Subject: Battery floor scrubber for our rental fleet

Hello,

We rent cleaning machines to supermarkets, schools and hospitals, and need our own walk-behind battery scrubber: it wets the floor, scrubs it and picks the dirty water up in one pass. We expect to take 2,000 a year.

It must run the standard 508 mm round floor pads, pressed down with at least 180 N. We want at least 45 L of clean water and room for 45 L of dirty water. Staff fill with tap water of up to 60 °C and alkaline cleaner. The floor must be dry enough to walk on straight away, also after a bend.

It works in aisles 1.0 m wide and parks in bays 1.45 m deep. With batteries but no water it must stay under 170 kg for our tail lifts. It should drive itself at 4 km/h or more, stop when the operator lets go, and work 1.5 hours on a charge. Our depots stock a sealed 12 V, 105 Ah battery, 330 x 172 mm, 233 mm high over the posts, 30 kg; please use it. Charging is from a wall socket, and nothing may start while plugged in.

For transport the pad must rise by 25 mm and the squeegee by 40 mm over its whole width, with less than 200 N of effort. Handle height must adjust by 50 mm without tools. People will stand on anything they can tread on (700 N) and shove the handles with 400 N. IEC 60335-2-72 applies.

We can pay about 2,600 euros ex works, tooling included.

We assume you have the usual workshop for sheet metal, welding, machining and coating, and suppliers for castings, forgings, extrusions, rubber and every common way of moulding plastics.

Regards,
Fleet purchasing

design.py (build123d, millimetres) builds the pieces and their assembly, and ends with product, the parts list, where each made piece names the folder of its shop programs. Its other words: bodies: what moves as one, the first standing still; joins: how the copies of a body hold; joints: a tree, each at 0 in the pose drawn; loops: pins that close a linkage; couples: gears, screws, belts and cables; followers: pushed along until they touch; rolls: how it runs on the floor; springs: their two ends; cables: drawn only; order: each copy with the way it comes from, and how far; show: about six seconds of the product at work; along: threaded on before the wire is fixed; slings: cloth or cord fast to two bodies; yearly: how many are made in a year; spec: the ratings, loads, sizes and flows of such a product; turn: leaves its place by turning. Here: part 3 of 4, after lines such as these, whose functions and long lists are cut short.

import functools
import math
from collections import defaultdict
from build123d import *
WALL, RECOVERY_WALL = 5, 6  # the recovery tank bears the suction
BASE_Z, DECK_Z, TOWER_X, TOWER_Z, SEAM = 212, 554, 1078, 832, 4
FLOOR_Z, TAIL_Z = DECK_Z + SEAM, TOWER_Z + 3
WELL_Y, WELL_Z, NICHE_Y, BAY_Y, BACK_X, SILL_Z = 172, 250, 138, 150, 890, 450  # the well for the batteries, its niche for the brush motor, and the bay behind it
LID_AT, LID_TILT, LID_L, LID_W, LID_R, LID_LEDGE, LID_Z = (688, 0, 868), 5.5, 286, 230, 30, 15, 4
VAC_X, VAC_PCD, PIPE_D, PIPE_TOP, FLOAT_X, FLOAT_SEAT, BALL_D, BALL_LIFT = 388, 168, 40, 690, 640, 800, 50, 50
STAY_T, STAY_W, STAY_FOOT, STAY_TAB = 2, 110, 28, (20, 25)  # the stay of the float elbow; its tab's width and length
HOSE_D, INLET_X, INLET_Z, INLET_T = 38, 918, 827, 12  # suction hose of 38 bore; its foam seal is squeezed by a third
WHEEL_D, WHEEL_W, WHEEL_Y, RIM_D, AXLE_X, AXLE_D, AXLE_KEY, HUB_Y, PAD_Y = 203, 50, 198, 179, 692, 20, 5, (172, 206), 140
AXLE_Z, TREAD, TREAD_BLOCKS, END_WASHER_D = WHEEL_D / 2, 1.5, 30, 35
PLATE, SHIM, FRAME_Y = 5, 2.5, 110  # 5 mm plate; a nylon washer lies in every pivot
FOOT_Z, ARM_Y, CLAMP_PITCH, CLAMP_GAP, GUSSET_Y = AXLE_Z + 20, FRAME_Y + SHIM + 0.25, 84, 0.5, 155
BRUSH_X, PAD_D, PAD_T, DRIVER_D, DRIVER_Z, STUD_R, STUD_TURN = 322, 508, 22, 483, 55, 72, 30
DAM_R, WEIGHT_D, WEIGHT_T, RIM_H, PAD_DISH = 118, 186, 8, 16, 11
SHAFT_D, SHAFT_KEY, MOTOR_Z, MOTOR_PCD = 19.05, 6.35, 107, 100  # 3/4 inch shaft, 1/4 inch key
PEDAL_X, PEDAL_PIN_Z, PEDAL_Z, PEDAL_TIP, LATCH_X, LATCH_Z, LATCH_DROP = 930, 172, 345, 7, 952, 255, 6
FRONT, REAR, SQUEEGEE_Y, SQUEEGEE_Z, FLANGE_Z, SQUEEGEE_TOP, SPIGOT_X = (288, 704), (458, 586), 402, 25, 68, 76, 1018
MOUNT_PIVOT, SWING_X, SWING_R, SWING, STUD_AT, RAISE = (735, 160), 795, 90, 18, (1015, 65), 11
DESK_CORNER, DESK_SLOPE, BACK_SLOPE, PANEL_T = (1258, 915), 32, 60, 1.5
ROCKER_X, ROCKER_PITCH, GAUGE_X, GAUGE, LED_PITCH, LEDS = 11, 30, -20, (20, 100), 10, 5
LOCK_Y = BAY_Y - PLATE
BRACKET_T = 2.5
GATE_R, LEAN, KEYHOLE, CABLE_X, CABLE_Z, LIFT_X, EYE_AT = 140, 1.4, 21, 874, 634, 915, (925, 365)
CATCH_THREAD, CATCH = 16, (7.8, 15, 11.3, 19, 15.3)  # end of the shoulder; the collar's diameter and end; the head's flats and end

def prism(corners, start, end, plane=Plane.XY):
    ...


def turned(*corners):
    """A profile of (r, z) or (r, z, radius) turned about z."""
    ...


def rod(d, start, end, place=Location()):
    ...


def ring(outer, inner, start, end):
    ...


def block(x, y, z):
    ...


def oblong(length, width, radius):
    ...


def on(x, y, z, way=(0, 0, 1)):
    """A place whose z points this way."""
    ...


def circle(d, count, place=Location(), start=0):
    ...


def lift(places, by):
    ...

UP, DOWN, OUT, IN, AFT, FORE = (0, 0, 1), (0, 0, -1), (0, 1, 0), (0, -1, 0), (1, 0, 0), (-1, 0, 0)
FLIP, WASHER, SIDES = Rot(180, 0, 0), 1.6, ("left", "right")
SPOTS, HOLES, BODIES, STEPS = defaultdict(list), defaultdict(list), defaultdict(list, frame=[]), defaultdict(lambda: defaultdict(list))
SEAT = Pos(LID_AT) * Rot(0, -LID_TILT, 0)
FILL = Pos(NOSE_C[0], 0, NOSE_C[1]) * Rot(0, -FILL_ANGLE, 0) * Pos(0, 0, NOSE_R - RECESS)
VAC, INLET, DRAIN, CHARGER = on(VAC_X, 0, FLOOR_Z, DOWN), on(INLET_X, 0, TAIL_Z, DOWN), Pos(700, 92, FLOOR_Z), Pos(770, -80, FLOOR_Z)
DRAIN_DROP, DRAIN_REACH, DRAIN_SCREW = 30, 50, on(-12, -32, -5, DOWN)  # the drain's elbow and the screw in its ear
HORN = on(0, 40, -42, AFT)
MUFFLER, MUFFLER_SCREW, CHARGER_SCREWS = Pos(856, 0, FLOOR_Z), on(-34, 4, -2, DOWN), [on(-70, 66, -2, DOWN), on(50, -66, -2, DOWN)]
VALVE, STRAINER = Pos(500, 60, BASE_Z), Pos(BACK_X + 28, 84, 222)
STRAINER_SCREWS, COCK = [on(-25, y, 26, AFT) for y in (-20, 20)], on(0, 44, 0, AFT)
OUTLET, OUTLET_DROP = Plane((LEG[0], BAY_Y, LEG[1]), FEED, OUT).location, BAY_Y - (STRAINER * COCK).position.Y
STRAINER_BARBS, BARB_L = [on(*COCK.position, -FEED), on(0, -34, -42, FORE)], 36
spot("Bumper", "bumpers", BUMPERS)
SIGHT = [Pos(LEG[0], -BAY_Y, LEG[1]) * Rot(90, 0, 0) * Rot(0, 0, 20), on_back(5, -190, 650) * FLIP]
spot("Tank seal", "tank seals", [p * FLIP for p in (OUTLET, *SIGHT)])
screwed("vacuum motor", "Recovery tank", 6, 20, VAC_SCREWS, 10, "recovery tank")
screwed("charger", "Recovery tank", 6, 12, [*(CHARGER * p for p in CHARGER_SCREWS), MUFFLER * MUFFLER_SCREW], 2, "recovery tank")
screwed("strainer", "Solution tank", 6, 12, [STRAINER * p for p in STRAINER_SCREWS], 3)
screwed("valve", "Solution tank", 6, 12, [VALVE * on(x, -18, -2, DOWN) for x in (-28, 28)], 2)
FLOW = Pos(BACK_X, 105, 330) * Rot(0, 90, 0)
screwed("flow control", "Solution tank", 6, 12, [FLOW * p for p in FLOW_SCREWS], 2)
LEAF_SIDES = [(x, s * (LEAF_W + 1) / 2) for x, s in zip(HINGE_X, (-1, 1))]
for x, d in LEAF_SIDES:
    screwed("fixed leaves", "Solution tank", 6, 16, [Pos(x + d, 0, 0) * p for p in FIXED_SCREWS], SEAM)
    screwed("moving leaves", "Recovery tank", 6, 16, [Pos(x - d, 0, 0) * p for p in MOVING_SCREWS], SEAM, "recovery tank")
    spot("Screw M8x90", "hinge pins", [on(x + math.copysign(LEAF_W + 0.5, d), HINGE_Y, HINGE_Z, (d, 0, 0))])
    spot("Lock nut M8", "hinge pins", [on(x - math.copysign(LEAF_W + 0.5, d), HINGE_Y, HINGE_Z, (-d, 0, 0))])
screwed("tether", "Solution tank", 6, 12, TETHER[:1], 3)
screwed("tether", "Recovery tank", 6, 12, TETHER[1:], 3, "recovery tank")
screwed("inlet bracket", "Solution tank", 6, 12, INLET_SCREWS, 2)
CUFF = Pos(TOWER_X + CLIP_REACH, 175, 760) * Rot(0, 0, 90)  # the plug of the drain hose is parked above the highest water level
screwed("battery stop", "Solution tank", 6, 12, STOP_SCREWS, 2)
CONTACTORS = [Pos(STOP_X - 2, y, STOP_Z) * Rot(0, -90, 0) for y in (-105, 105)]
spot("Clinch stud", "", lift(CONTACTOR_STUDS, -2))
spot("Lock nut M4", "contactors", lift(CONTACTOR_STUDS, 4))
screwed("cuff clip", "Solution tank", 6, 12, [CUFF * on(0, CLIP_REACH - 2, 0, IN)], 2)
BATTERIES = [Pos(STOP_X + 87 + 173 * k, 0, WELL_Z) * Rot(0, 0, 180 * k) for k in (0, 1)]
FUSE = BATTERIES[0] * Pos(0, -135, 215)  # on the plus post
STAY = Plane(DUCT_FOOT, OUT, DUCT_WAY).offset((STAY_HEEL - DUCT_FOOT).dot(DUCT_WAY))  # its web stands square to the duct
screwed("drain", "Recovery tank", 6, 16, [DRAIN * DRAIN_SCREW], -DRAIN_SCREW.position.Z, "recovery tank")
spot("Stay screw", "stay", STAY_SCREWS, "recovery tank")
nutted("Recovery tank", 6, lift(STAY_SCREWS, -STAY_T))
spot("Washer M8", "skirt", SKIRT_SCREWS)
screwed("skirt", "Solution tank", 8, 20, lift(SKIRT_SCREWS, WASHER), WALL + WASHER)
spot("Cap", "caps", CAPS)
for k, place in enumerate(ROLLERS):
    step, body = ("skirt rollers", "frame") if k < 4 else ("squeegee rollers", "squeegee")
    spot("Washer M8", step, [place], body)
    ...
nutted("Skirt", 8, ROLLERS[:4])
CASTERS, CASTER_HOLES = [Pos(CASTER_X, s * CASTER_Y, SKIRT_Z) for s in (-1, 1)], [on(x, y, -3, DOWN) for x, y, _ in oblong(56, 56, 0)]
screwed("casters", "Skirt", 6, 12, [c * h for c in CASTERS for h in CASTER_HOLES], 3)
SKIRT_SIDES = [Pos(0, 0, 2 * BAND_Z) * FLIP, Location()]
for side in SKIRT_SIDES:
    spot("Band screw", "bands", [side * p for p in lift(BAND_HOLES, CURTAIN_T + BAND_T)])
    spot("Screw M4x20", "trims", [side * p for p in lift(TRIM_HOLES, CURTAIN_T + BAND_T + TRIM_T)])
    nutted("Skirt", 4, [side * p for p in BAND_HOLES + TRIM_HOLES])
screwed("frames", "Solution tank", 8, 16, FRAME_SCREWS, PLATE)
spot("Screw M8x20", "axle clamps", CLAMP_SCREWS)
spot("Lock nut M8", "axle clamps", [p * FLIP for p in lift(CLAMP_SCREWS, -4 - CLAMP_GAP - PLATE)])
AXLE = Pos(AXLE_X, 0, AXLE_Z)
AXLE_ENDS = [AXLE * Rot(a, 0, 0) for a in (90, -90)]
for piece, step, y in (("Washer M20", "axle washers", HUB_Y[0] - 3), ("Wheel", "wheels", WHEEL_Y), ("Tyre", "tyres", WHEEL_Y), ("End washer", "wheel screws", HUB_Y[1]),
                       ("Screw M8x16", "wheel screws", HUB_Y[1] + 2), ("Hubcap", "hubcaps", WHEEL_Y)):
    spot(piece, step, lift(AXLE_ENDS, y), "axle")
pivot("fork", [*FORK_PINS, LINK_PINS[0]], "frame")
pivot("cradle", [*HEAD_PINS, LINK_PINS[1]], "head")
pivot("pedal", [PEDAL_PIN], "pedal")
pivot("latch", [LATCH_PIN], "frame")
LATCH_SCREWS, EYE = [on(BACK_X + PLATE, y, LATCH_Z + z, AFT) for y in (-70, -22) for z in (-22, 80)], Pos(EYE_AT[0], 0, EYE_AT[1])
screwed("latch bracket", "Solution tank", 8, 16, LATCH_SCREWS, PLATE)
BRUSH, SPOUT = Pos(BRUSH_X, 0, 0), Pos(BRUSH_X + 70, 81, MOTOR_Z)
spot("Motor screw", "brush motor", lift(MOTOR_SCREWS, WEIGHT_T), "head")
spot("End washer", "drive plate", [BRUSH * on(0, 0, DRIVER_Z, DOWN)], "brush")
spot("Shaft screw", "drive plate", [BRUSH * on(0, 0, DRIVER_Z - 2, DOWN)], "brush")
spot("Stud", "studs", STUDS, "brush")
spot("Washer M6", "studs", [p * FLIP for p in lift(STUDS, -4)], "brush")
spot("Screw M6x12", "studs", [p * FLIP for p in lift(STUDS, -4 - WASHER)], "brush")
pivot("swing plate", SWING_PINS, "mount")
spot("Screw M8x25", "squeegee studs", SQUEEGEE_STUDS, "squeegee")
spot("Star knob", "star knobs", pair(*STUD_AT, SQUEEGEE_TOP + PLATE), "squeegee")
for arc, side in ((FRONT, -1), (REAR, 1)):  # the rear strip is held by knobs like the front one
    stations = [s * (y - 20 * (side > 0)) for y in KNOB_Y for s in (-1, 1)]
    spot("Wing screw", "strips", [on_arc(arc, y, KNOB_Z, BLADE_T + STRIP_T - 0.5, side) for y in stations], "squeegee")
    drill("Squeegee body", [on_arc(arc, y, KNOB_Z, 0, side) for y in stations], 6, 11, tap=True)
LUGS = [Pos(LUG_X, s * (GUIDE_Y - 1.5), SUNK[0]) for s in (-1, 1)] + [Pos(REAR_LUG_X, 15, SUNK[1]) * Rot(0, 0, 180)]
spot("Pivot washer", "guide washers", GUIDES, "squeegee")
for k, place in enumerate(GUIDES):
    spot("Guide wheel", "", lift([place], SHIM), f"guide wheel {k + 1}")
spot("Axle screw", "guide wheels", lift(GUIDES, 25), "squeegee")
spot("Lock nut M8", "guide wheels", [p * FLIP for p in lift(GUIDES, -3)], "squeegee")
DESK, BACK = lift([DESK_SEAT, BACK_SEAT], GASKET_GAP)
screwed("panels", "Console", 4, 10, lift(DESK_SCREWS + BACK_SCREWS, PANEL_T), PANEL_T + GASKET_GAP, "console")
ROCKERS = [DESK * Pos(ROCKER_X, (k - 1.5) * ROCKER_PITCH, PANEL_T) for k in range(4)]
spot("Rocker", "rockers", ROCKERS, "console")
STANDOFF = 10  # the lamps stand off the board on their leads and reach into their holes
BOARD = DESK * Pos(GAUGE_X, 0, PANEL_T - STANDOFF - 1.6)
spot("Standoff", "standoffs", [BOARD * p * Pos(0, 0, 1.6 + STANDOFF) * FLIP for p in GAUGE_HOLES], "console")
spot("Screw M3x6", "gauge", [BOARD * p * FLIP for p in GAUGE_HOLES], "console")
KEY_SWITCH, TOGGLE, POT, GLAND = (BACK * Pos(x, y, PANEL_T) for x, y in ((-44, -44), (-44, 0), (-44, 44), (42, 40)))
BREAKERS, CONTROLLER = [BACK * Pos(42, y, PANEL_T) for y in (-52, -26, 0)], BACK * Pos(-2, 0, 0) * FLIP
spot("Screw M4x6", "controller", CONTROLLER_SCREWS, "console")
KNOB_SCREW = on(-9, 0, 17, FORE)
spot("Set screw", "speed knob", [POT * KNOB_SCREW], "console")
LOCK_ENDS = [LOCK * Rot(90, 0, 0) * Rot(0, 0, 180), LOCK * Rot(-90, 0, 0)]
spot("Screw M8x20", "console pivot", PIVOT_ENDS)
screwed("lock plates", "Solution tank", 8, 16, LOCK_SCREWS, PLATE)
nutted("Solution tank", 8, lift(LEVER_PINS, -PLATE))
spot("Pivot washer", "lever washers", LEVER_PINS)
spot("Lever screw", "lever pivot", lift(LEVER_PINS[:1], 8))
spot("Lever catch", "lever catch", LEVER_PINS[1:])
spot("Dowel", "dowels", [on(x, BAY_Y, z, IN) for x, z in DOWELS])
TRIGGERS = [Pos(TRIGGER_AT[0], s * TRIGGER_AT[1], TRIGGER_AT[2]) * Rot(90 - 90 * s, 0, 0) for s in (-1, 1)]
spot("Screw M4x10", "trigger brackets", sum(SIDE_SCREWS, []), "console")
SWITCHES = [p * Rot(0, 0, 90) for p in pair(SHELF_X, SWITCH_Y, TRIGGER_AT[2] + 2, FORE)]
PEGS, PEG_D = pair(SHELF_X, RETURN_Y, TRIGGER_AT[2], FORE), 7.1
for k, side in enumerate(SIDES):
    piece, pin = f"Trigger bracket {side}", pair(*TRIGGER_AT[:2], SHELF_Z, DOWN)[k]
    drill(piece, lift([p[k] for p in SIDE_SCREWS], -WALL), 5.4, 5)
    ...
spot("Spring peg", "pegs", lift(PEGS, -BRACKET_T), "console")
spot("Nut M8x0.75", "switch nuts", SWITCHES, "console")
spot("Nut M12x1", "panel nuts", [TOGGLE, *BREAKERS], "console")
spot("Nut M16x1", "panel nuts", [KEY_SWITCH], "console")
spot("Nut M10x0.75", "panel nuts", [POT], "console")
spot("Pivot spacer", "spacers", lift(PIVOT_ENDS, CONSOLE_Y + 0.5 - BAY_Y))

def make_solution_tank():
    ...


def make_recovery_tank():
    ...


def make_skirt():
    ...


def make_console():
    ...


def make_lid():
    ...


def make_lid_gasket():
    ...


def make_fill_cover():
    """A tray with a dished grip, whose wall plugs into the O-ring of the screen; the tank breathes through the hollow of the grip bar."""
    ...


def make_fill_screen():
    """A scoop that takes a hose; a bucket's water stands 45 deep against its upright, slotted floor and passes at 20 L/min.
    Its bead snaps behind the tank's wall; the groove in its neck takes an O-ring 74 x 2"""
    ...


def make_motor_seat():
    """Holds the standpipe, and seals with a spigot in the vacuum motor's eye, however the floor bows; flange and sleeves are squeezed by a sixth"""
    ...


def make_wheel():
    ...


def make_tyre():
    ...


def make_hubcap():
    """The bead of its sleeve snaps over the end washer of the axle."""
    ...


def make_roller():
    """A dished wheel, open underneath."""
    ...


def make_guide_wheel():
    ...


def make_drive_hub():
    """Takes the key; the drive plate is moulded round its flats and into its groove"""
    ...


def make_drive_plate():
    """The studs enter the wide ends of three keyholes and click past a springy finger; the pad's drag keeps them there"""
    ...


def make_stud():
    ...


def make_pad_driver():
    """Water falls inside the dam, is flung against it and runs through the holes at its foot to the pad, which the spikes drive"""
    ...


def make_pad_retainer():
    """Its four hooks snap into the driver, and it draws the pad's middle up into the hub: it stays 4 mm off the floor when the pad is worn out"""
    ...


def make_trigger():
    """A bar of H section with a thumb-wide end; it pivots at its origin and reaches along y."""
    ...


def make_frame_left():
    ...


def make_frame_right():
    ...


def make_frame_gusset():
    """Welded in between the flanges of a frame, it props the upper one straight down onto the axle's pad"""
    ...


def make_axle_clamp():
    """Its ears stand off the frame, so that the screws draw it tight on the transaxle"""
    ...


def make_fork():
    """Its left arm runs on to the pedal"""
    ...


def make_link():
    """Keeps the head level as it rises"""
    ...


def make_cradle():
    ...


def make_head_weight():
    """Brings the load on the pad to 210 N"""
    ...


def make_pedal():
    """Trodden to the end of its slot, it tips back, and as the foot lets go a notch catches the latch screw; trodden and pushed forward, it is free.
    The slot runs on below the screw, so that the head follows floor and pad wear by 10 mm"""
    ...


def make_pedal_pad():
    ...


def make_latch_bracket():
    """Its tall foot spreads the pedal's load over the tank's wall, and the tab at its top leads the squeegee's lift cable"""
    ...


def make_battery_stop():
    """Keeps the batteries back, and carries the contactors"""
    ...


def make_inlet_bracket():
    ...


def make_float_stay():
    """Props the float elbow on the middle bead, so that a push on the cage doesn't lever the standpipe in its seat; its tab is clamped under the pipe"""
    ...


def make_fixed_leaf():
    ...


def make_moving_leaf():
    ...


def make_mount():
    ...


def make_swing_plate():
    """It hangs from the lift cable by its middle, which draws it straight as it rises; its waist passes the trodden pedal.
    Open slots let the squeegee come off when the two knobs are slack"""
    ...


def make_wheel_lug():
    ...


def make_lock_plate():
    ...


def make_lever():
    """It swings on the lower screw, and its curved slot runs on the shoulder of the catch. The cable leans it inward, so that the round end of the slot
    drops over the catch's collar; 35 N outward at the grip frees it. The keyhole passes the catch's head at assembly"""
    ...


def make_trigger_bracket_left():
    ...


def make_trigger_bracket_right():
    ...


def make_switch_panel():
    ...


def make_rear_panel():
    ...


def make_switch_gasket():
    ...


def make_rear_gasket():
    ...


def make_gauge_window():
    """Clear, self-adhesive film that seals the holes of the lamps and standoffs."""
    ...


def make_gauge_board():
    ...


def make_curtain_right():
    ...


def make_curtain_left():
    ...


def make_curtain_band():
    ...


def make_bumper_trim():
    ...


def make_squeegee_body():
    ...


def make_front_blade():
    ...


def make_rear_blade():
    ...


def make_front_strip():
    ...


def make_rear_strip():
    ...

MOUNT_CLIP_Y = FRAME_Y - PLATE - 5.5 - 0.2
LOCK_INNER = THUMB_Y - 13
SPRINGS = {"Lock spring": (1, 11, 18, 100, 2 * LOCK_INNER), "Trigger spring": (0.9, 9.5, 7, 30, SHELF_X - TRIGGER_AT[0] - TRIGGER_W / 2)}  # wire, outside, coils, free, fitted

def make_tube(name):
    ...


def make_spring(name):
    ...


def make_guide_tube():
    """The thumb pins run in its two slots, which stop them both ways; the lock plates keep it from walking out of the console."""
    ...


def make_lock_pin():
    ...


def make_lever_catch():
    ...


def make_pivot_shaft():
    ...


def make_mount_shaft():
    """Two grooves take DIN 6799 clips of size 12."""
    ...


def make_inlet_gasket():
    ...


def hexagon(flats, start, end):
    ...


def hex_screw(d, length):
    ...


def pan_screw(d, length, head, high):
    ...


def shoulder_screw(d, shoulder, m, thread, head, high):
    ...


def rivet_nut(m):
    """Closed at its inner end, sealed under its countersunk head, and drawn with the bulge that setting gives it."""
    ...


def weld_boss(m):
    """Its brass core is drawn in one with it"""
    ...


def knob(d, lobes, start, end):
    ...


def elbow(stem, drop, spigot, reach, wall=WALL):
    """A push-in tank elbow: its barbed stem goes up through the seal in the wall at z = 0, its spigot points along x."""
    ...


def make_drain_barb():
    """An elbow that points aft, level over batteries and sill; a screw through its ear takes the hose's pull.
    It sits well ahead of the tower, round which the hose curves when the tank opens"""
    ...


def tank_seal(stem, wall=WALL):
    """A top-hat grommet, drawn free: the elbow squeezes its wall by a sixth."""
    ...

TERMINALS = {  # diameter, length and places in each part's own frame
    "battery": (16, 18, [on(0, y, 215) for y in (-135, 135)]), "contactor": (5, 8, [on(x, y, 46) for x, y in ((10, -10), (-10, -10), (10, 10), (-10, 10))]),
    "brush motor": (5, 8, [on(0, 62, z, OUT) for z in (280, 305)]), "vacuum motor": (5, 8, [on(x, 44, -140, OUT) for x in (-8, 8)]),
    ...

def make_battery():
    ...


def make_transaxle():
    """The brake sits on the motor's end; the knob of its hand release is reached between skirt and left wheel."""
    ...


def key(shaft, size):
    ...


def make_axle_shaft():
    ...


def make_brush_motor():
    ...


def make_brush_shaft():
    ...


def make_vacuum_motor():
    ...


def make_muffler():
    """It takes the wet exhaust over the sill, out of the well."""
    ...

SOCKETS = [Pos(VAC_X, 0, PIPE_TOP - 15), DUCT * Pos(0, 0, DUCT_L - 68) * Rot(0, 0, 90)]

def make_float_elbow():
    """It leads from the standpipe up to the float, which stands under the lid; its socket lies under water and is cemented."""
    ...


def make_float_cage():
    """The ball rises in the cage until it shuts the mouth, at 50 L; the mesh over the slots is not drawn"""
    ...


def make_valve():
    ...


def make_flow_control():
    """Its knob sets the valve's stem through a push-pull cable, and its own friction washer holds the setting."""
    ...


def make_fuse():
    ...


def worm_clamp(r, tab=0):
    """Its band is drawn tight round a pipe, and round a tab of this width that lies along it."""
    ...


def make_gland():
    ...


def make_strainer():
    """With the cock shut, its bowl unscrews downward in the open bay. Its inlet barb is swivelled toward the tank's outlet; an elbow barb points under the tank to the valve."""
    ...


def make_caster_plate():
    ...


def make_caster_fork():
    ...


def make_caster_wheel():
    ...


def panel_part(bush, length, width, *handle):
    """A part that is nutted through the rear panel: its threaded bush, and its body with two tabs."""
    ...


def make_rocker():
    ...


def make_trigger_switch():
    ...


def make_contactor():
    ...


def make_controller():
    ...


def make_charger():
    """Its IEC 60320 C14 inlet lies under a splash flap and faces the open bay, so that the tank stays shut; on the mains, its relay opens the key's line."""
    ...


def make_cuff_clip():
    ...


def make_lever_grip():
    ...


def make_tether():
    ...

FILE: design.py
# ================================================================ assembly
def copies(piece, shape):
    return [p * shape for p in SPOTS[piece]]


def each(places, shape):
    return [p * shape for p in places]


VAC_SEAT, FLOAT = Pos(VAC_X, 0, FLOOR_Z), Pos(FLOAT_X, 0, FLOAT_SEAT - BALL_LIFT - 17)
TREAD_AT = PEDAL_X + 24, -75, PEDAL_Z
MOUNT_AXIS = Pos(MOUNT_PIVOT[0], 0, MOUNT_PIVOT[1]) * Rot(-90, 0, 0)

if __name__ == "__main__":
    assembly = Compound(children=[
        make_solution_tank(),  # Solution tank
        make_recovery_tank(),  # Recovery tank
        make_skirt(),  # Skirt
        make_console(),  # Console
        SEAT * make_lid(),  # Lid
        SEAT * Pos(0, 0, LID_Z - 6) * make_lid_gasket(),  # Lid gasket
        FILL * make_fill_cover(),  # Fill cover
        FILL * make_fill_screen(),  # Fill screen
        FILL * Pos(0, 0, 1.6) * Solid.make_torus(38, 1),  # O-ring
        VAC_SEAT * make_motor_seat(),  # Motor seat
        VAC_SEAT * make_tube("Standpipe"),  # Standpipe
        VAC_SEAT * make_vacuum_motor(),  # Vacuum motor
        MUFFLER * make_muffler(),  # Muffler
        make_float_elbow(),  # Float elbow
        make_float_cage(),  # Float cage
        SOCKETS[1] * Pos(0, 0, 1) * worm_clamp(PIPE_D / 2 + 3),  # Pipe clamp
        VAC_SEAT * Pos(0, 0, RECOVERY_WALL + 0.5) * worm_clamp(PIPE_D / 2 + 4),  # Seat clamp
        make_float_stay(),  # Float stay
        STAY.location * Pos(0, 0, 8) * Rot(0, 0, 90) * worm_clamp(PIPE_D / 2, STAY_TAB[0]),  # Stay clamp
        *copies("Stay screw", hex_screw(6, 12)),  # Stay screw
        FLOAT * Solid.make_sphere(BALL_D / 2),  # Float ball
        CHARGER * make_charger(),  # Charger
        DRAIN * make_drain_barb(),  # Drain barb
        DRAIN * FLIP * tank_seal(32, RECOVERY_WALL),  # Drain seal
        *copies("Tank seal", tank_seal(16)),  # Tank seal
        CUFF * turned((0, -40), (19, -40), (19, 10), (22, 10), (22, 46, 3), (0, 46)),  # Drain plug
        CUFF * make_cuff_clip(),  # Hose clip
        *each([Pos(x + d, 0, 0) for x, d in LEAF_SIDES], make_fixed_leaf()),  # Fixed leaf
        *each([Pos(x - d, 0, 0) for x, d in LEAF_SIDES], make_moving_leaf()),  # Moving leaf
        make_tether(),  # Tether
        *copies("Bumper", turned((0, -10), (3, -10), (5.2, -WALL), (4.4, -WALL), (4.4, 0), (10, 0), (8.5, SEAM), (0, SEAM))),  # Bumper
        make_inlet_bracket(),  # Inlet bracket
        Pos(INLET_X, 0, INLET_Z) * FLIP * make_tube("Inlet tube"),  # Inlet tube
        Pos(INLET_X, 0, INLET_Z) * make_inlet_gasket(),  # Inlet gasket
        OUTLET * elbow(16, OUTLET_DROP, 12, 30),  # Outlet elbow
        STRAINER * make_strainer(),  # Strainer
        STRAINER * COCK * (rod(14, 13.5, 24) + prism(oblong(34, 6, 2.5), 16, 26) - rod(6.1, 13, 20.5)),  # Cock handle
        VALVE * make_valve(),  # Valve
        FLOW * make_flow_control(),  # Flow control
        FLOW * (knob(40, 6, 24.5, 42) - rod(6.1, 24, 36.5)),  # Flow knob
        SPOUT * turned((3, -14), (5, -14), (6.5, -PLATE), (6, -PLATE), (6, 0), (9, 0), (9, 3), (5, 3), (5, 20), (3, 20)),  # Spout
        *each(SIGHT, elbow(16, 14, 16, 30)),  # Sight elbow
        *each(BATTERIES, make_battery()),  # Battery
        FUSE * make_fuse(),  # Main fuse
        make_battery_stop(),  # Battery stop
        *each(CONTACTORS, make_contactor()),  # Contactor
        make_curtain_left(),  # Curtain left
        make_curtain_right(),  # Curtain right
        *each(SKIRT_SIDES, make_curtain_band()),  # Curtain band
        *each(SKIRT_SIDES, make_bumper_trim()),  # Bumper trim
        *copies("Cap", turned((0, -8), (5, -8), (5.9, -WALL), (5.5, -WALL), (5.5, 0), (7.5, 0), (7, 1.2), (0, 1.5))),  # Cap
        *copies("Roller", make_roller()),  # Roller
        *copies("Roller bush", make_tube("Roller bush")),  # Roller bush
        *each(CASTERS, make_caster_plate()),  # Caster plate
        *copies("Caster fork", make_caster_fork()),  # Caster fork
        *copies("Caster wheel", make_caster_wheel()),  # Caster wheel
        make_frame_left(),  # Frame left
        make_frame_right(),  # Frame right
        *each([Pos(0, y, 0) for y in (-GUSSET_Y - PLATE, GUSSET_Y)], make_frame_gusset()),  # Frame gusset
        AXLE * make_transaxle(),  # Transaxle
        AXLE_ENDS[1] * make_axle_shaft(),  # Axle shaft
        *each([AXLE * Pos(0, s * PAD_Y, 0) for s in (-1, 1)], make_axle_clamp()),  # Axle clamp
        *each(lift(AXLE_ENDS, HUB_Y[0] + 4), key(AXLE_D, AXLE_KEY)),  # Wheel key
        *copies("Wheel", make_wheel()),  # Wheel
        *copies("Tyre", make_tyre()),  # Tyre
        *copies("Hubcap", make_hubcap()),  # Hubcap
        make_fork(),  # Fork
        make_link(),  # Link
        make_cradle(),  # Cradle
        BRUSH * Pos(0, 0, MOTOR_Z - PLATE - WEIGHT_T) * make_head_weight(),  # Head weight
        make_pedal(),  # Pedal
        Pos(TREAD_AT) * make_pedal_pad(),  # Pedal pad
        make_latch_bracket(),  # Latch bracket
        EYE * turned((2.5, -9), (4, -9), (5.5, -PLATE), (5, -PLATE), (5, 0), (7, 0), (7, 2), (2.5, 2)),  # Cable bush
        BRUSH * make_brush_motor(),  # Brush motor
        BRUSH * make_brush_shaft(),  # Brush shaft
        BRUSH * Pos(0, 0, DRIVER_Z + 10) * key(SHAFT_D, SHAFT_KEY),  # Brush key
        BRUSH * make_drive_hub(),  # Drive hub
        BRUSH * make_drive_plate(),  # Drive plate
        *copies("Stud", make_stud()),  # Stud
        BRUSH * make_pad_driver(),  # Pad driver
        BRUSH * turned((40, PAD_DISH + 6.5), (66, PAD_DISH + 6.5), (100, 0), (PAD_D / 2, 0), (PAD_D / 2, PAD_T), (97, PAD_T), (44, PAD_T + PAD_DISH), (40, PAD_T + PAD_DISH)),  # Pad
        BRUSH * Pos(0, 0, PAD_DISH) * make_pad_retainer(),  # Pad retainer
        make_mount(),  # Mount
        MOUNT_AXIS * make_mount_shaft(),  # Mount shaft
        *each([MOUNT_AXIS * Pos(0, 0, z) for z in (-MOUNT_CLIP_Y, MOUNT_CLIP_Y - 1.3)], ring(23, 12, 0, 1.3) - block((0, 12), (-5.2, 5.2), (0, 2))),  # Clip
        make_swing_plate(),  # Swing plate
        make_squeegee_body(),  # Squeegee body
        make_front_blade(),  # Front blade
        make_rear_blade(),  # Rear blade
        make_front_strip(),  # Front strip
        make_rear_strip(),  # Rear strip
        *each(LUGS, make_wheel_lug()),  # Wheel lug
        *copies("Guide wheel", make_guide_wheel()),  # Guide wheel
        *copies("Wing screw", rod(6, -14, 0) + rod(12, 0, 6) + prism([(-4, 4, 0), (4, 4, 0), (13, 9, 3), (13, 16, 3), (-13, 16, 3), (-13, 9, 3)], -2, 2, Plane.XZ)),  # Wing screw
        *copies("Star knob", rod(18, 0, 14) + knob(40, 5, 14, 26) - rod(8, 0, 18)),  # Star knob
        *each([Pos(0, y, 0) for y in (-BAY_Y, LOCK_Y)], make_lock_plate()),  # Lock plate
        *copies("Dowel", turned((0, 0), (3.2, 0), (4.04, 0.8), (4, 9.2), (3.2, 10), (0, 10))),  # Dowel
        make_lever(),  # Lever
        make_lever_grip(),  # Lever grip
        *copies("Lever catch", make_lever_catch()),  # Lever catch
        make_pivot_shaft(),  # Pivot shaft
        *copies("Pivot spacer", make_tube("Pivot spacer")),  # Pivot spacer
        LOCK_ENDS[1] * make_guide_tube(),  # Guide tube
        *copies("Lock pin", make_lock_pin()),  # Lock pin
        *copies("Thumb pin", rod(6.08, 0, 9) + rod(6, 9, 50)),  # Thumb pin
        LOCK_ENDS[1] * Pos(0, 0, -LOCK_INNER) * make_spring("Lock spring"),  # Lock spring
        make_trigger_bracket_left(),  # Trigger bracket left
        make_trigger_bracket_right(),  # Trigger bracket right
        TRIGGERS[0] * (trigger := make_trigger()),  # Trigger-1
        TRIGGERS[1] * trigger,  # Trigger-2
        *each(PEGS, make_spring("Trigger spring")),  # Trigger spring
        *each(SWITCHES, make_trigger_switch()),  # Trigger switch
        *copies("Switch plunger", rod(5, 0, SPRINGS["Trigger spring"][4])),  # Switch plunger

        make_switch_panel(),  # Switch panel

        make_switch_gasket(),  # Switch gasket
        DESK * Pos(GAUGE_X, 0, PANEL_T) * make_gauge_window(),  # Gauge window
        BOARD * make_gauge_board(),  # Gauge board
        *copies("Rocker", make_rocker()),  # Rocker
        make_rear_panel(),  # Rear panel
        make_rear_gasket(),  # Rear gasket
        KEY_SWITCH * panel_part(16, 26, 26, prism([(-3, 9, 0), (3, 9, 0), (7, 16, 3), (7, 32, 5), (-7, 32, 5), (-7, 16, 3)], -1.2, 1.2, Plane.XZ)),  # Key switch
        TOGGLE * panel_part(12, 28, 16, turned((0, 9), (2, 9), (3, 27, 2), (0, 27))),  # Reverse switch
        POT * panel_part(10, 24, 24, rod(6, 9, 22)),  # Potentiometer
        POT * (knob(28, 8, 10, 26) - [rod(6.05, 10, 22), rod(3, -7, 5, KNOB_SCREW)]),  # Speed knob
        *copies("Set screw", rod(3, -6, 0) - hexagon(1.5, -2.3, 0)),  # Set screw
        *each(BREAKERS[:2], breaker := panel_part(12, 30, 16, rod(7, 9, 15))),  # Motor breaker
        BREAKERS[2] * breaker,  # Control breaker
        CONTROLLER * make_controller(),  # Controller
        GLAND * make_gland(),  # Cable gland
        GLAND * Rot(0, 0, 90) * (hexagon(36, -PANEL_T - 6, -PANEL_T) - rod(32, -9, 0)),  # Gland nut
        *copies("Rivet nut M4", rivet_nut(4)),  # Rivet nut M4
        *copies("Weld boss M6", weld_boss(6)),  # Weld boss M6
        *copies("Weld boss M8", weld_boss(8)),  # Weld boss M8
        *copies("Screw M3x6", pan_screw(3, 6, 5.6, 2.4)),  # Screw M3x6
        *copies("Screw M4x6", pan_screw(4, 6, 8, 3.1)),  # Screw M4x6
        *copies("Screw M4x10", pan_screw(4, 10, 8, 3.1)),  # Screw M4x10
        *copies("Screw M4x20", pan_screw(4, 20, 8, 3.1)),  # Screw M4x20
        *copies("Screw M6x12", hex_screw(6, 12)),  # Screw M6x12
        *copies("Screw M6x16", hex_screw(6, 16)),  # Screw M6x16
        *copies("Screw M6x20", hex_screw(6, 20)),  # Screw M6x20
        *copies("Screw M8x16", hex_screw(8, 16)),  # Screw M8x16
        *copies("Screw M8x20", hex_screw(8, 20)),  # Screw M8x20
        *copies("Screw M8x25", hex_screw(8, 25)),  # Screw M8x25
        *copies("Screw M8x30", hex_screw(8, 30)),  # Screw M8x30
        *copies("Screw M8x90", hex_screw(8, 90)),  # Screw M8x90
        *copies("Motor screw", hex_screw(9.53, 25.4)),  # Motor screw
        *copies("Shaft screw", hex_screw(7.94, 19)),  # Shaft screw
        *copies("Pivot screw", shoulder_screw(10, 8, 8, 16, 16, 6)),  # Pivot screw
        *copies("Lever screw", hexagon(16, 0, 5.3) + rod(10, -8, 0) + rod(8, -24, -8)),  # Lever screw
        *copies("Axle screw", shoulder_screw(10, 25, 8, 13, 16, 7)),  # Axle screw
        *copies("Trigger screw", hexagon(8, 0, 2.8) + rod(5.5, -3, 0) + rod(4, -9, -3)),  # Trigger screw
        *copies("Trigger insert", ring(5.06, 4, -8, 0)),  # Trigger insert
        *copies("Spring peg", ring(PEG_D, 4, 0, 8)),  # Spring peg
        *copies("Band screw", turned((0, -16), (2, -16), (2, -2.48), (4.48, 0), (0, 0)) - hexagon(2.5, -1.5, 0)),  # Band screw
        *copies("Clinch stud", rod(4, 0, 12)),  # Clinch stud
        *copies("Clinch nut", ring(7.9, 4, 0, 2) + ring(5.4, 4, -0.9, 0)),  # Clinch nut
        *copies("Lock nut M4", hexagon(7, 0, 3.2) + rod(6.6, 3.2, 5) - rod(4, 0, 5)),  # Lock nut M4
        *copies("Standoff", ring(4.2, 3, 0, STANDOFF)),  # Standoff
        *copies("Lock nut M8", hexagon(13, 0, 6.8) + rod(12, 6.8, 9.2) - rod(8, 0, 10)),  # Lock nut M8
        *copies("Nut M8x0.75", hexagon(13, 0, 4) - rod(8, 0, 4)),  # Nut M8x0.75
        *copies("Nut M10x0.75", hexagon(16, 0, 5) - rod(10, 0, 5)),  # Nut M10x0.75
        *copies("Nut M12x1", hexagon(18, 0, 6) - rod(12, 0, 6)),  # Nut M12x1
        *copies("Nut M16x1", hexagon(24, 0, 8) - rod(16, 0, 8)),  # Nut M16x1
        *copies("Washer M6", ring(18, 6.4, 0, WASHER)),  # Washer M6
        *copies("Washer M8", ring(16, 8.4, 0, WASHER)),  # Washer M8
        *copies("Washer M20", ring(37, 21, 0, 3)),  # Washer M20
        *copies("End washer", ring(END_WASHER_D, 8.4, 0, 2)),  # End washer
        *copies("Pivot washer", ring(20, 10.5, 0, SHIM)),  # Pivot washer
    ])


# ================================================================ wiring and hoses
def at(x, y, z, body="frame"):
    return body, Vector(x, y, z), None


def ends(kind, place, body="frame"):
    """The tips of a part's terminals."""
    return [(body, p.position, Plane(p).z_dir) for p in lift([place * t for t in TERMINALS[kind][2]], TERMINALS[kind][1])]


def cable(d, finish, *points):
    """It leaves its first point and meets its last one squarely, and runs smoothly through the others."""
    ways = [points[0][2], *((c[1] - a[1]).normalized() for a, c in zip(points, points[2:])), -points[-1][2]]
    return {"d": d, "finish": finish, "through": [[body, p, way] for (body, p, _), way in zip(points, ways)]}


def harness(k):
    """One of twelve cores from the console, through the gland and down to the bay."""
    u, v = (-2, 3, -7, 7)[k // 3], 6 * (k % 3 - 1)
    inside, outside = (("console", (GLAND * Pos(u, v, z)).position, None) for z in (-14, 26))
    return [("console", (GLAND * Pos(u - 10, v, -45)).position, None), inside, outside, at(1205 - u, 50 + v, 740, "console"), at(1120, 56 + v, 630 + u), at(960, 72 + v, 490 + u)]


def well(k, y):
    """On from the bay, over the sill and the batteries."""
    return [at(860, 68 + 6 * (k % 3), 475 + 5 * (k // 3)), at(640, y, 475 + 5 * (k // 3))]


def under(k):
    """On from the bay, under the tank."""
    return [at(905, 140 - 3 * k, 400), at(897, 138 - 3 * k, 215), at(865, 120 - 6 * k, 188), at(760, 76 + 5 * k, 190)]


def wiring():
    """The leads of the recovery tank loop toward its hinge, and are long enough for it to open.
    The key's line runs through the charger's relay, so that nothing starts on the mains, and the valve is fed behind the brush rocker.
    The triggers' line also frees the brake."""
    (_, link_1), (link_2, minus), (plus,) = *(ends("battery", p) for p in BATTERIES), ends("fuse", FUSE)
    relays, (lock, turn, pot, *fuses) = [ends("contactor", p) for p in CONTACTORS], (ends("panel", p, "console") for p in (KEY_SWITCH, TOGGLE, POT, *BREAKERS))
    power, brush_on, vacuum_on, water_on = (ends("rocker", p, "console") for p in ROCKERS)
    left, right = (ends("switch", p, "console") for p in SWITCHES)
    drive, gauge, axle, valve = ends("controller", CONTROLLER, "console"), ends("gauge", BOARD, "console"), ends("transaxle", AXLE), ends("valve", VALVE)
    brush, vacuum, charger = ends("brush motor", BRUSH, "head"), ends("vacuum motor", VAC_SEAT, "recovery tank"), ends("charger", CHARGER, "recovery tank")
    front = lambda y, z=466: [at(490, y, z + 20), at(430, y, z - 30)]
    slack = lambda x: [at(x, 40, 548, "recovery tank"), at(x, 145, 535, "recovery tank"), at(x + 60, 105, 490), at(x + 30, 0, 478)]
    heavy = [(link_1, link_2), (fuses[0][0], *harness(0), *well(0, 20), plus), (fuses[0][0], fuses[1][0]),
             (fuses[0][1], *harness(1), *well(1, 30), *front(-105), relays[0][0]), (relays[0][1], at(385, -100, 270), at(300, -90, 280), at(235, 0, 280), at(290, 95, 280), brush[0]),
             (fuses[1][1], *harness(2), *well(2, 66), *front(100), relays[1][0]),
             (relays[1][1], at(365, 120, 320), at(335, 140, 430), at(350, 125, 535, "recovery tank"), vacuum[0]), (charger[0], *slack(610), plus)]
    light = [(fuses[1][0], fuses[2][0]), (fuses[2][1], lock[0]), (lock[1], *harness(9), well(9, 0)[0], *slack(660)[::-1], charger[2]),
             (charger[3], *slack(668), well(10, 0)[0], *harness(10)[::-1], power[0]), (power[1], gauge[0]), (power[1], drive[0]), (power[1], vacuum_on[0]), (power[1], left[0]),
             *((a, at(1205, -50, z, "console"), at(1205, 50, z, "console"), b) for a, b, z in zip(left, right, (904, 908))), (right[1], drive[2]), (right[1], brush_on[0]), (brush_on[1], water_on[0]), (drive[5], pot[0]), (drive[6], pot[1]),
             (drive[7], turn[0]), (drive[8], turn[1]), (brush_on[1], *harness(3), *well(3, 40), *front(-92), relays[0][2]), (vacuum_on[1], *harness(4), *well(4, 76), *front(115), relays[1][2]),
             (water_on[1], *harness(5), *under(2), valve[0]), (drive[3], *harness(6), *under(0), axle[0]), (drive[4], *harness(7), *under(1), axle[1]),
             (drive[2], *harness(11), *under(4), axle[2])]
    returns = [(6, brush[1], at(360, 120, 400), *front(85, 480)[::-1], at(620, 60, 480)), (6, vacuum[1], at(395, 100, 535, "recovery tank"), at(480, 85, 495), at(600, 50, 482)),
               (6, charger[1], *slack(650)), (3, relays[0][3], *front(-80)[::-1]), (3, relays[1][3], *front(108)[::-1], at(600, 90, 480)),
               (3, drive[1], *harness(8), well(8, 0)[0]), (3, valve[1], *under(3)[::-1], at(905, 80, 455), at(860, 60, 475))]
    return [*(cable(6, "red plastic", *w) for w in heavy), *(cable(3, "red plastic", *w) for w in light), cable(3, "black plastic", gauge[1], drive[1]),
            cable(3, "black plastic", axle[3], at(575, 40, 202), valve[1]),
            *(cable(d, "black plastic", *w, at(minus[1].X, -100, 488), minus) for d, *w in returns)]


def mouth(body, place):
    return body, place.position, Plane(place).z_dir


# The cuffs and worm clamps of the hoses, and the crimped eyes and adjuster of the lift cable, are not drawn
LIFT_CABLE = (mouth("lever", on(CABLE_X, 0, CABLE_Z, AFT)), at(CABLE_X + 9, 0, CABLE_Z - 15, "lever"), at(EYE_AT[0] - 1, 0, EYE_AT[1] + 10), at(EYE_AT[0], 0, EYE_AT[1] - 15),
              mouth("squeegee", on(LIFT_X, 0, SQUEEGEE_TOP + PLATE)))
HOSES = [cable(HOSE_D + 6, "grey plastic", mouth("frame", on(INLET_X, 0, INLET_Z - 55, DOWN)), at(965, 0, 480), mouth("squeegee", on(SPIGOT_X, 0, 112))),  # suction
         cable(HOSE_D + 6, "grey plastic", mouth("recovery tank", VAC_SEAT * HORN * Pos(0, 0, 110)), mouth("recovery tank", MUFFLER * HORN * Pos(0, 0, -150) * FLIP)),  # exhaust
         cable(38, "black plastic", mouth("recovery tank", DRAIN * on(DRAIN_REACH, 0, -DRAIN_DROP, AFT)), at(897, 120, 485), at(948, 130, 430), at(983, 130, 290), at(1078, 153, 248),
               at(1158, 176, 318), at(1153, 179, 470), mouth("frame", CUFF * on(0, 0, -40, DOWN))),  # drain hose, 1 m: 32 bore, corrugated on a wire helix; it bends to R 45, and lies at R 75 or more
         cable(20, "clear", mouth("frame", SIGHT[0] * on(30, 0, -14, AFT)), at(935, -150, 178), at(1016, -185, 320), at(1066, -190, 510),
               mouth("frame", SIGHT[1] * on(30, 0, -14, AFT))),  # sight tube: pulled off its upper barb, which lies above the fill level, it drains the tank
         cable(16, "clear", mouth("frame", OUTLET * on(30, 0, -OUTLET_DROP, AFT)), mouth("frame", STRAINER * STRAINER_BARBS[0] * Pos(0, 0, BARB_L))),  # clean water
         cable(16, "clear", mouth("frame", STRAINER * STRAINER_BARBS[1] * Pos(0, 0, BARB_L)), mouth("frame", VALVE * on(42, 0, -32, AFT))),
         cable(14, "clear", mouth("frame", VALVE * on(-42, 0, -32, FORE)), at(410, 74, 167), mouth("head", SPOUT * Pos(0, 0, 20))),
         cable(5, "black plastic", mouth("frame", FLOW * on(16, 0, 12, AFT)), at(897, 121, 255), at(895, 120, 205), at(865, 96, 184), at(640, 40, 200), mouth("frame", VALVE * on(18, -18, -32, AFT))),
         cable(3, "steel", *LIFT_CABLE)]


# ================================================================ product
def made(material, finish, *names, **more):
    return {name: {"folder": name.lower().replace(" ", "_"), "material": material, "finish": finish, **more} for name in names}


def bought(name, finish="zinc steel", material="steel", threads=(), **more):
    """Threads are (male, diameter, pitch, from, to), with a z or a point at each end."""
    point = lambda p: [0, 0, p] if isinstance(p, (int, float)) else p
    listed = [{"male": male, "d": d, "pitch": pitch, "from": point(a), "to": point(b)} for male, d, pitch, a, b in threads]
    return {"bought": name, "finish": finish, "material": material, **({"threads": listed} if listed else {}), **more}


def step(*names, travel=40):
    return [{"put": group, "from": way, "travel": 15 if piece == "Lock nut M8" else travel} for name in names for (piece, way), group in STEPS[name].items()]


def put(names, way=None, travel=60, **more):
    names = [n if n[0] == "@" or n[-1].isdigit() else n + "-1" for n in names.split(", ")]
    return [{"put": names, **({"from": way, "travel": travel} if way else {}), **more}]


def group(name, way, travel, *steps, **more):
    return [{"group": name, "steps": sum(steps, [])}, *put("@" + name, way, travel, **more)]


def hinge(name, on, at, axis, span=None, **more):
    return {"name": name, "type": "hinge", "on": on, "moves": name, "at": at, "axis": axis, **({"range": span} if span else {}), **more}


def slide(*given, **more):
    return {**hinge(*given, **more), "type": "slide"}


def axis_of(place):
    return place.position, Plane(place).z_dir


def centre(c):
    return c[0], 0, c[1]


for body, names in {"recovery tank": "Recovery tank, Motor seat, Standpipe, Vacuum motor, Muffler, Float elbow, Float cage, Pipe clamp, Seat clamp, Float stay, Stay clamp, Charger, Drain barb, Drain seal, Moving leaf, Moving leaf-2",
                    "flow knob": "Flow knob", "stop cock": "Cock handle", "lid": "Lid, Lid gasket", "float": "Float ball", "axle": "Axle shaft, Wheel key, Wheel key-2", "fork": "Fork", "link": "Link", "pedal": "Pedal, Pedal pad",
                    "head": "Cradle, Head weight, Brush motor, Spout", "brush": "Brush shaft, Brush key, Drive hub, Drive plate, Pad driver, Pad, Pad retainer", "lever": "Lever, Lever grip",
                    "mount": "Mount, Mount shaft, Clip, Clip-2", "left trigger": "Trigger", "right trigger": "Trigger-2",
                    "squeegee": "Swing plate, Squeegee body, Front blade, Rear blade, Front strip, Rear strip, Wheel lug, Wheel lug-2, Wheel lug-3",
                    "console": "Console, Guide tube, Lock spring, Trigger bracket left, Trigger bracket right, Trigger spring, Trigger spring-2, Trigger switch, Trigger switch-2, "
                               "Switch panel, Switch gasket, Gauge window, Gauge board, Rear panel, Rear gasket, Key switch, Reverse switch, Potentiometer, Speed knob, Motor breaker, Motor breaker-2, Control breaker, "
                               "Controller, Cable gland, Gland nut"}.items():
    BODIES[body] += put(names)[0]["put"]

GREY, DARK, BLACK, PAINT, STAINLESS = "#8d9298 plastic", "#4a4e54 plastic", "black plastic", "black paint", "stainless steel 304"
SEAT_UP, FILL_UP, DESK_UP, BACK_UP = (Plane(p).z_dir for p in (SEAT, FILL, DESK, BACK))
CASTER, TRANSAXLE, GEAR_MOTOR = "swivel plate caster 76 mm, 70 kg", "transaxle 24 V 150 W, 115 rpm, 20 mm shaft with 5 mm keyways, spring-applied brake 30 Nm at the shaft with hand release", "gear motor 24 V 560 W, 180 rpm, 3/4 in shaft with 1/4 in keyway"
SHUT_OFF, PUSH_SWITCH, FLOW_CONTROL = "float shut-off with mesh cage for 40 mm pipe", "sealed plunger switch 24 V 5 A, normally open", "rotary push-pull cable control with friction knob"
COCK_UNIT = "bowl strainer with stop cock, 12 mm swivel and elbow barbs"

# Every screw that has no lock nut, but for those turned by hand, is set with medium threadlocker; it is not listed under joins
STANDARD = {**{f"Screw {size}": "ISO7045 " + size for size in ("M3x6", "M4x6", "M4x10", "M4x20")}, **{f"Nut {size}": "ISO4035 " + size for size in ("M8x0.75", "M10x0.75", "M12x1", "M16x1")},
            **{f"Screw {size}": "ISO4017 " + size for size in ("M6x12", "M6x16", "M6x20", "M8x16", "M8x20", "M8x25", "M8x30", "M8x90")},
            "Lock nut M8": "ISO7040 M8", "Washer M8": "ISO7089 M8", "Washer M20": "ISO7089 M20", "Clip": "DIN6799 12", "Lock nut M4": "ISO10511 M4", "O-ring": "ORING 74x2",
            "Trigger insert": "INSERT M4x8", "Spring peg": "STANDOFF M4x8", "Clinch nut": "CLINCH M4", "Clinch stud": "STUD M4x12", "Band screw": "ISO10642 M4x16",
            "Standoff": f"STANDOFF M3x{STANDOFF}", "Set screw": "ISO4026 M3x6"}

# The S355 is the cold-forming grade MC, which bends to a radius of its thickness
product = {
    "name": "Walk-behind battery floor scrubber, 508 mm disc",
    "yearly": 2000,
    "pieces": {
        **made("HDPE", GREY, "Solution tank", "Recovery tank"), **made("HDPE", DARK, "Skirt", "Console"), **made("PC", "clear", "Lid"),
        **made("PP", DARK, "Fill cover", "Fill screen", "Hubcap", "Pad driver", "Pad retainer"), **made("PA6", GREY, "Wheel", "Roller", "Guide wheel"),
        **made("PA6-GF30", BLACK, "Drive plate", "Trigger"), **made("foam", "black foam", "Lid gasket", "Inlet gasket", "Switch gasket", "Rear gasket"), **made("rubber NR", "black rubber", "Tyre"),
        **made("rubber EPDM", "black rubber", "Motor seat", "Curtain left", "Curtain right", "Bumper trim", "Pedal pad"), **made("rubber CR", "black rubber", "Front blade", "Rear blade"),
        **made("structural steel S355", PAINT, "Frame left", "Frame right", "Frame gusset", "Axle clamp", "Fork", "Link", "Cradle", "Pedal", "Latch bracket", "Mount", "Swing plate"),
        **made("structural steel S355", "zinc steel", "Lever", "Lock plate", "Trigger bracket left", "Trigger bracket right"), **made("mild steel S235", PAINT, "Battery stop", "Head weight"),
        **made("mild steel S235", "zinc steel", "Fixed leaf", "Moving leaf", "Switch panel", "Rear panel", "Pivot shaft"),
        **made("aluminium 5052-H32", "aluminium", "Curtain band"), **made("aluminium A356", "aluminium", "Squeegee body"),
        **made(STAINLESS, "stainless steel", "Inlet bracket", "Inlet tube", "Front strip", "Rear strip", "Wheel lug", "Roller bush", "Guide tube", "Lock spring", "Trigger spring"),
        **made("stainless steel 303", "stainless steel", "Stud", "Lock pin", "Mount shaft"), **made("PVC", GREY, "Standpipe", "Pivot spacer"),
        **made("stainless steel 303", "stainless steel", "Lever catch", threads=[{"male": True, "d": 8, "pitch": 1.25, "from": [0, 0, -2], "to": [0, 0, -CATCH_THREAD]}]),
        **made("brass C360", "brass", "Drive hub"), **made("PET", "clear", "Gauge window"),
        **made("FR4", "green", "Gauge board"), **made(STAINLESS, "stainless steel", "Float stay"), **{name: {"bought": size} for name, size in STANDARD.items()},
        "Rivet nut M4": bought("sealed closed-end countersunk rivet nut M4", "stainless steel", STAINLESS, [(False, 4, 0.7, 0, -11)], set=True),
        **{f"Weld boss M{m}": bought(f"HDPE spin-weld boss with blind brass thread M{m}", GREY, "HDPE", [(False, m, p, 0, -m - 8)]) for m, p in ((6, 1), (8, 1.25))},
        "Pivot screw": bought("shoulder screw 10x8, M8x16", threads=[(True, 8, 1.25, -8, -24)]), "Lever screw": bought("hexagon shoulder screw 10x8, M8x16", threads=[(True, 8, 1.25, -8, -24)]),
        "Axle screw": bought("shoulder screw ISO 7379 10x25, M8", threads=[(True, 8, 1.25, -25, -38)]), "Trigger screw": bought("hexagon shoulder screw 5.5x3, M4x6", threads=[(True, 4, 0.7, -3, -9)]),
        "Dowel": bought("grooved pin ISO 8744 8x10"), "Thumb pin": bought("grooved pin ISO 8745 6x50"),
        "Motor screw": bought("hexagon screw 3/8-16 x 1 in", threads=[(True, 9.53, 1.59, 0, -25.4)]), "Shaft screw": bought("hexagon screw 5/16-18 x 3/4 in", threads=[(True, 7.94, 1.41, 0, -19)]),
        "Wing screw": bought("wing screw M6x14", "stainless steel", STAINLESS, [(True, 6, 1, 0, -14)]), "Star knob": bought("star knob 40, M8", BLACK, "PA6", [(False, 8, 1.25, 0, 18)]),
        "Washer M6": bought("large washer 6.4x18x1.6"), "End washer": bought(f"washer 8.4x{END_WASHER_D}x2"), "Pivot washer": bought("nylon washer 10.5x20x2.5", "white plastic", "PA6"),
        "Wheel key": bought("parallel key 5x5x25"), "Brush key": bought("square key 1/4 x 1 in"),
        "Transaxle": bought(TRANSAXLE, PAINT, "aluminium", grams=7300),
        "Axle shaft": bought(TRANSAXLE, threads=[(False, 8, 1.25, s * HUB_Y[1], s * (HUB_Y[1] - 28)) for s in (-1, 1)]),
        "Brush motor": bought(GEAR_MOTOR, PAINT, threads=[(False, 9.53, 1.59, p.position, p.position + (0, 0, 25)) for p in circle(MOTOR_PCD, 4, Pos(0, 0, MOTOR_Z), 45)], grams=16000),
        "Brush shaft": bought(GEAR_MOTOR, threads=[(False, 7.94, 1.41, DRIVER_Z + 0.5, DRIVER_Z + 28.5)]),
        "Vacuum motor": bought("two-stage bypass vacuum motor 24 V 400 W", grams=2400), "Battery": bought("sealed lead-acid battery 12 V 105 Ah", BLACK, "PP", grams=30000),
        "Charger": bought("sealed battery charger 24 V 9 A with fused, earthed IEC inlet and inhibit relay 20 A", "aluminium", "aluminium", grams=1400),
        "Main fuse": bought("battery post clamp with fuse 80 A", "red plastic", "PA6", grams=90), "Contactor": bought("contactor 24 V 80 A with coil diode", BLACK, "PA6", grams=300),
        "Controller": bought("motor speed controller 24 V 15 A", BLACK, "aluminium", [(False, 4, 0.7, (0, y, 0), (0, y, 8)) for y in (-42, 42)], grams=200),
        "Key switch": bought("key switch 24 V 15 A", "chrome", "zinc", [(True, 16, 1, 9, -PANEL_T)], grams=70),
        "Reverse switch": bought("toggle switch 24 V 10 A", "chrome", "PA6", [(True, 12, 1, 9, -PANEL_T)], grams=25),
        "Potentiometer": bought("potentiometer 4.7 kOhm", threads=[(True, 10, 0.75, 9, -PANEL_T)], grams=25), "Speed knob": bought("knob 28 for a 6 mm shaft", BLACK, "ABS", [(False, 3, 0.5, (-3, 0, 17), (-11, 0, 17))]),
        "Motor breaker": bought("thermal circuit breaker 35 A", BLACK, "PA6", [(True, 12, 1, 9, -PANEL_T)], grams=25),
        "Control breaker": bought("thermal circuit breaker 12 A", BLACK, "PA6", [(True, 12, 1, 9, -PANEL_T)], grams=25),
        "Trigger switch": bought(PUSH_SWITCH, BLACK, "PA6", [(True, 8, 0.75, 7, -BRACKET_T)]), "Switch plunger": bought(PUSH_SWITCH, BLACK, "PA6"),
        "Rocker": bought("sealed rocker switch 24 V 20 A", BLACK, "PA6"), "Cable gland": bought("cable gland M32 with multi-hole insert", BLACK, "PA6", [(True, 32, 1.5, 0, -9)]),
        "Gland nut": bought("gland lock nut M32", BLACK, "PA6", [(False, 32, 1.5, -PANEL_T, -PANEL_T - 6)]), "Pipe clamp": bought("worm-drive clamp 32-50", "stainless steel", STAINLESS),
        "Seat clamp": bought("worm-drive clamp 40-60", "stainless steel", STAINLESS), "Stay clamp": bought("worm-drive clamp 30-45", "stainless steel", STAINLESS),
        "Stay screw": bought("ISO4017 M6x12", "stainless steel", STAINLESS),
        "Flow control": bought(FLOW_CONTROL, BLACK, "PA6"), "Flow knob": bought(FLOW_CONTROL, BLACK, "PA6"),
        "Tank seal": bought("top-hat grommet 16 for a 22 hole", "black rubber", "rubber EPDM"), "Drain seal": bought("top-hat grommet 32 for a 38 hole", "black rubber", "rubber EPDM"),
        "Valve": bought("solenoid water valve 24 V 8 W, normally closed, with flow stem", BLACK, "PA6", grams=250),
        "Strainer": bought(COCK_UNIT, BLACK, "PP", grams=120), "Cock handle": bought(COCK_UNIT, "red plastic", "PP"),
        "Outlet elbow": bought("push-in tank elbow 16, barb 12", BLACK, "PP"), "Muffler": bought("foam-lined exhaust muffler for 38 mm hose", BLACK, "PP", grams=120),
        "Sight elbow": bought("push-in tank elbow 16, barb 16", BLACK, "PP"), "Drain barb": bought("push-in tank elbow 32 with fixing ear, barb 32", BLACK, "PP"),
        "Float elbow": bought("PVC pipe elbow 40 with cement socket and long spigot", GREY, "PVC"), "Cable bush": bought("snap-in bush 10, bore 5", BLACK, "PA6"),
        "Spout": bought("snap-in bulkhead barb 10", BLACK, "PA6"), "Drain plug": bought("hose cuff 32 with expanding plug", BLACK, "PVC", grams=60),
        "Hose clip": bought("spring clip 38", BLACK, "PA6"), "Float cage": bought(SHUT_OFF, BLACK, "PP"), "Float ball": bought(SHUT_OFF, "white plastic", "PP", grams=20),
        "Caster plate": bought(CASTER), "Caster fork": bought(CASTER), "Caster wheel": bought(CASTER, GREY, "PA6"),
        "Tether": bought("webbing strap 20 mm with two eyelets", "black fabric", "fabric"), "Pad": bought("non-woven floor pad 508 mm", "red felt", "felt", grams=300),  # polyester fleece
        "Bumper": bought("push-in bumper 20x4", "black rubber", "rubber EPDM"), "Cap": bought("hole plug 11", BLACK, "LDPE"), "Lever grip": bought("flat rubber grip 30x5", "black rubber", "rubber EPDM")},
    "bodies": BODIES,
    "joins": [
        *([nut, shell + "-1", "stake" if "Rivet" in nut else "weld"] for shell in ("Solution tank", "Recovery tank", "Skirt", "Console") for nuts in STEPS[shell].values() for nut in nuts),
        *([*put(names)[0]["put"], how] for how, pairs in {
            "press": ["Fill cover, O-ring", "Motor seat, Recovery tank", "Standpipe, Motor seat", "Float cage, Float elbow", "Lever grip, Lever", "Guide tube, Console", "Outlet elbow, Tank seal",
                      "Sight elbow, Tank seal-2", "Sight elbow-2, Tank seal-3", "Drain barb, Drain seal",
                      *(f"Clinch stud-{k}, Battery stop" for k in (1, 2, 3, 4)), *(f"Clinch nut-{k + 1}, Trigger bracket {SIDES[k // 2]}" for k in range(4)),
                      *(f"Spring peg-{k + 1}, Trigger bracket {side}" for k, side in enumerate(SIDES)),
                      *(f"{a}-{k}, {b.format(k)}" for k in (1, 2) for a, b in (("Thumb pin", "Lock pin-{}"), ("Standoff", "Switch panel"), ("Dowel", "Lock plate-2"))),
                      "Trigger insert, Trigger", "Trigger insert-2, Trigger-2"],  # the knurled inserts are melted in
            "snap": ["Fill screen, Solution tank", "O-ring, Fill screen", "Drain seal, Recovery tank", "Spout, Cradle", "Cable bush, Latch bracket", "Pad retainer, Pad driver", "Clip, Mount shaft", "Clip-2, Mount shaft",
                     *(f"{a}-{k}, {b}" for k in (1, 2, 3) for a, b in (("Stud", "Drive plate"), ("Tank seal", "Solution tank"))), *(f"Rocker-{k}, Switch panel" for k in (1, 2, 3, 4)),
                     *(f"{a}-{k}, {b.format(k)}" for k in (1, 2) for a, b in (("Hubcap", "End washer-{}"), ("Cap", "Skirt"), ("Bumper", "Solution tank")))],
            "glue": ["Float elbow, Standpipe", "Lid gasket, Lid", "Inlet gasket, Inlet bracket", "Pedal pad, Pedal", "Gauge window, Switch panel", "Bumper trim, Curtain band", "Bumper trim-2, Curtain band-2"],
            "weld": ["Inlet tube, Inlet bracket", "Wheel lug, Front strip", "Wheel lug-2, Front strip", "Wheel lug-3, Rear strip", "Frame gusset, Frame left", "Frame gusset-2, Frame right"],  # TIG
            "clamp": ["Drain plug, Hose clip", "Pipe clamp, Float cage", "Seat clamp, Motor seat", "Stay clamp, Float elbow", "Stay clamp, Float stay", "Main fuse, Battery"],
            "overmould": ["Tyre, Wheel", "Tyre-2, Wheel-2", "Drive plate, Drive hub"],
            "rests": ["Battery, Solution tank", "Battery-2, Solution tank"]}.items() for names in pairs)],
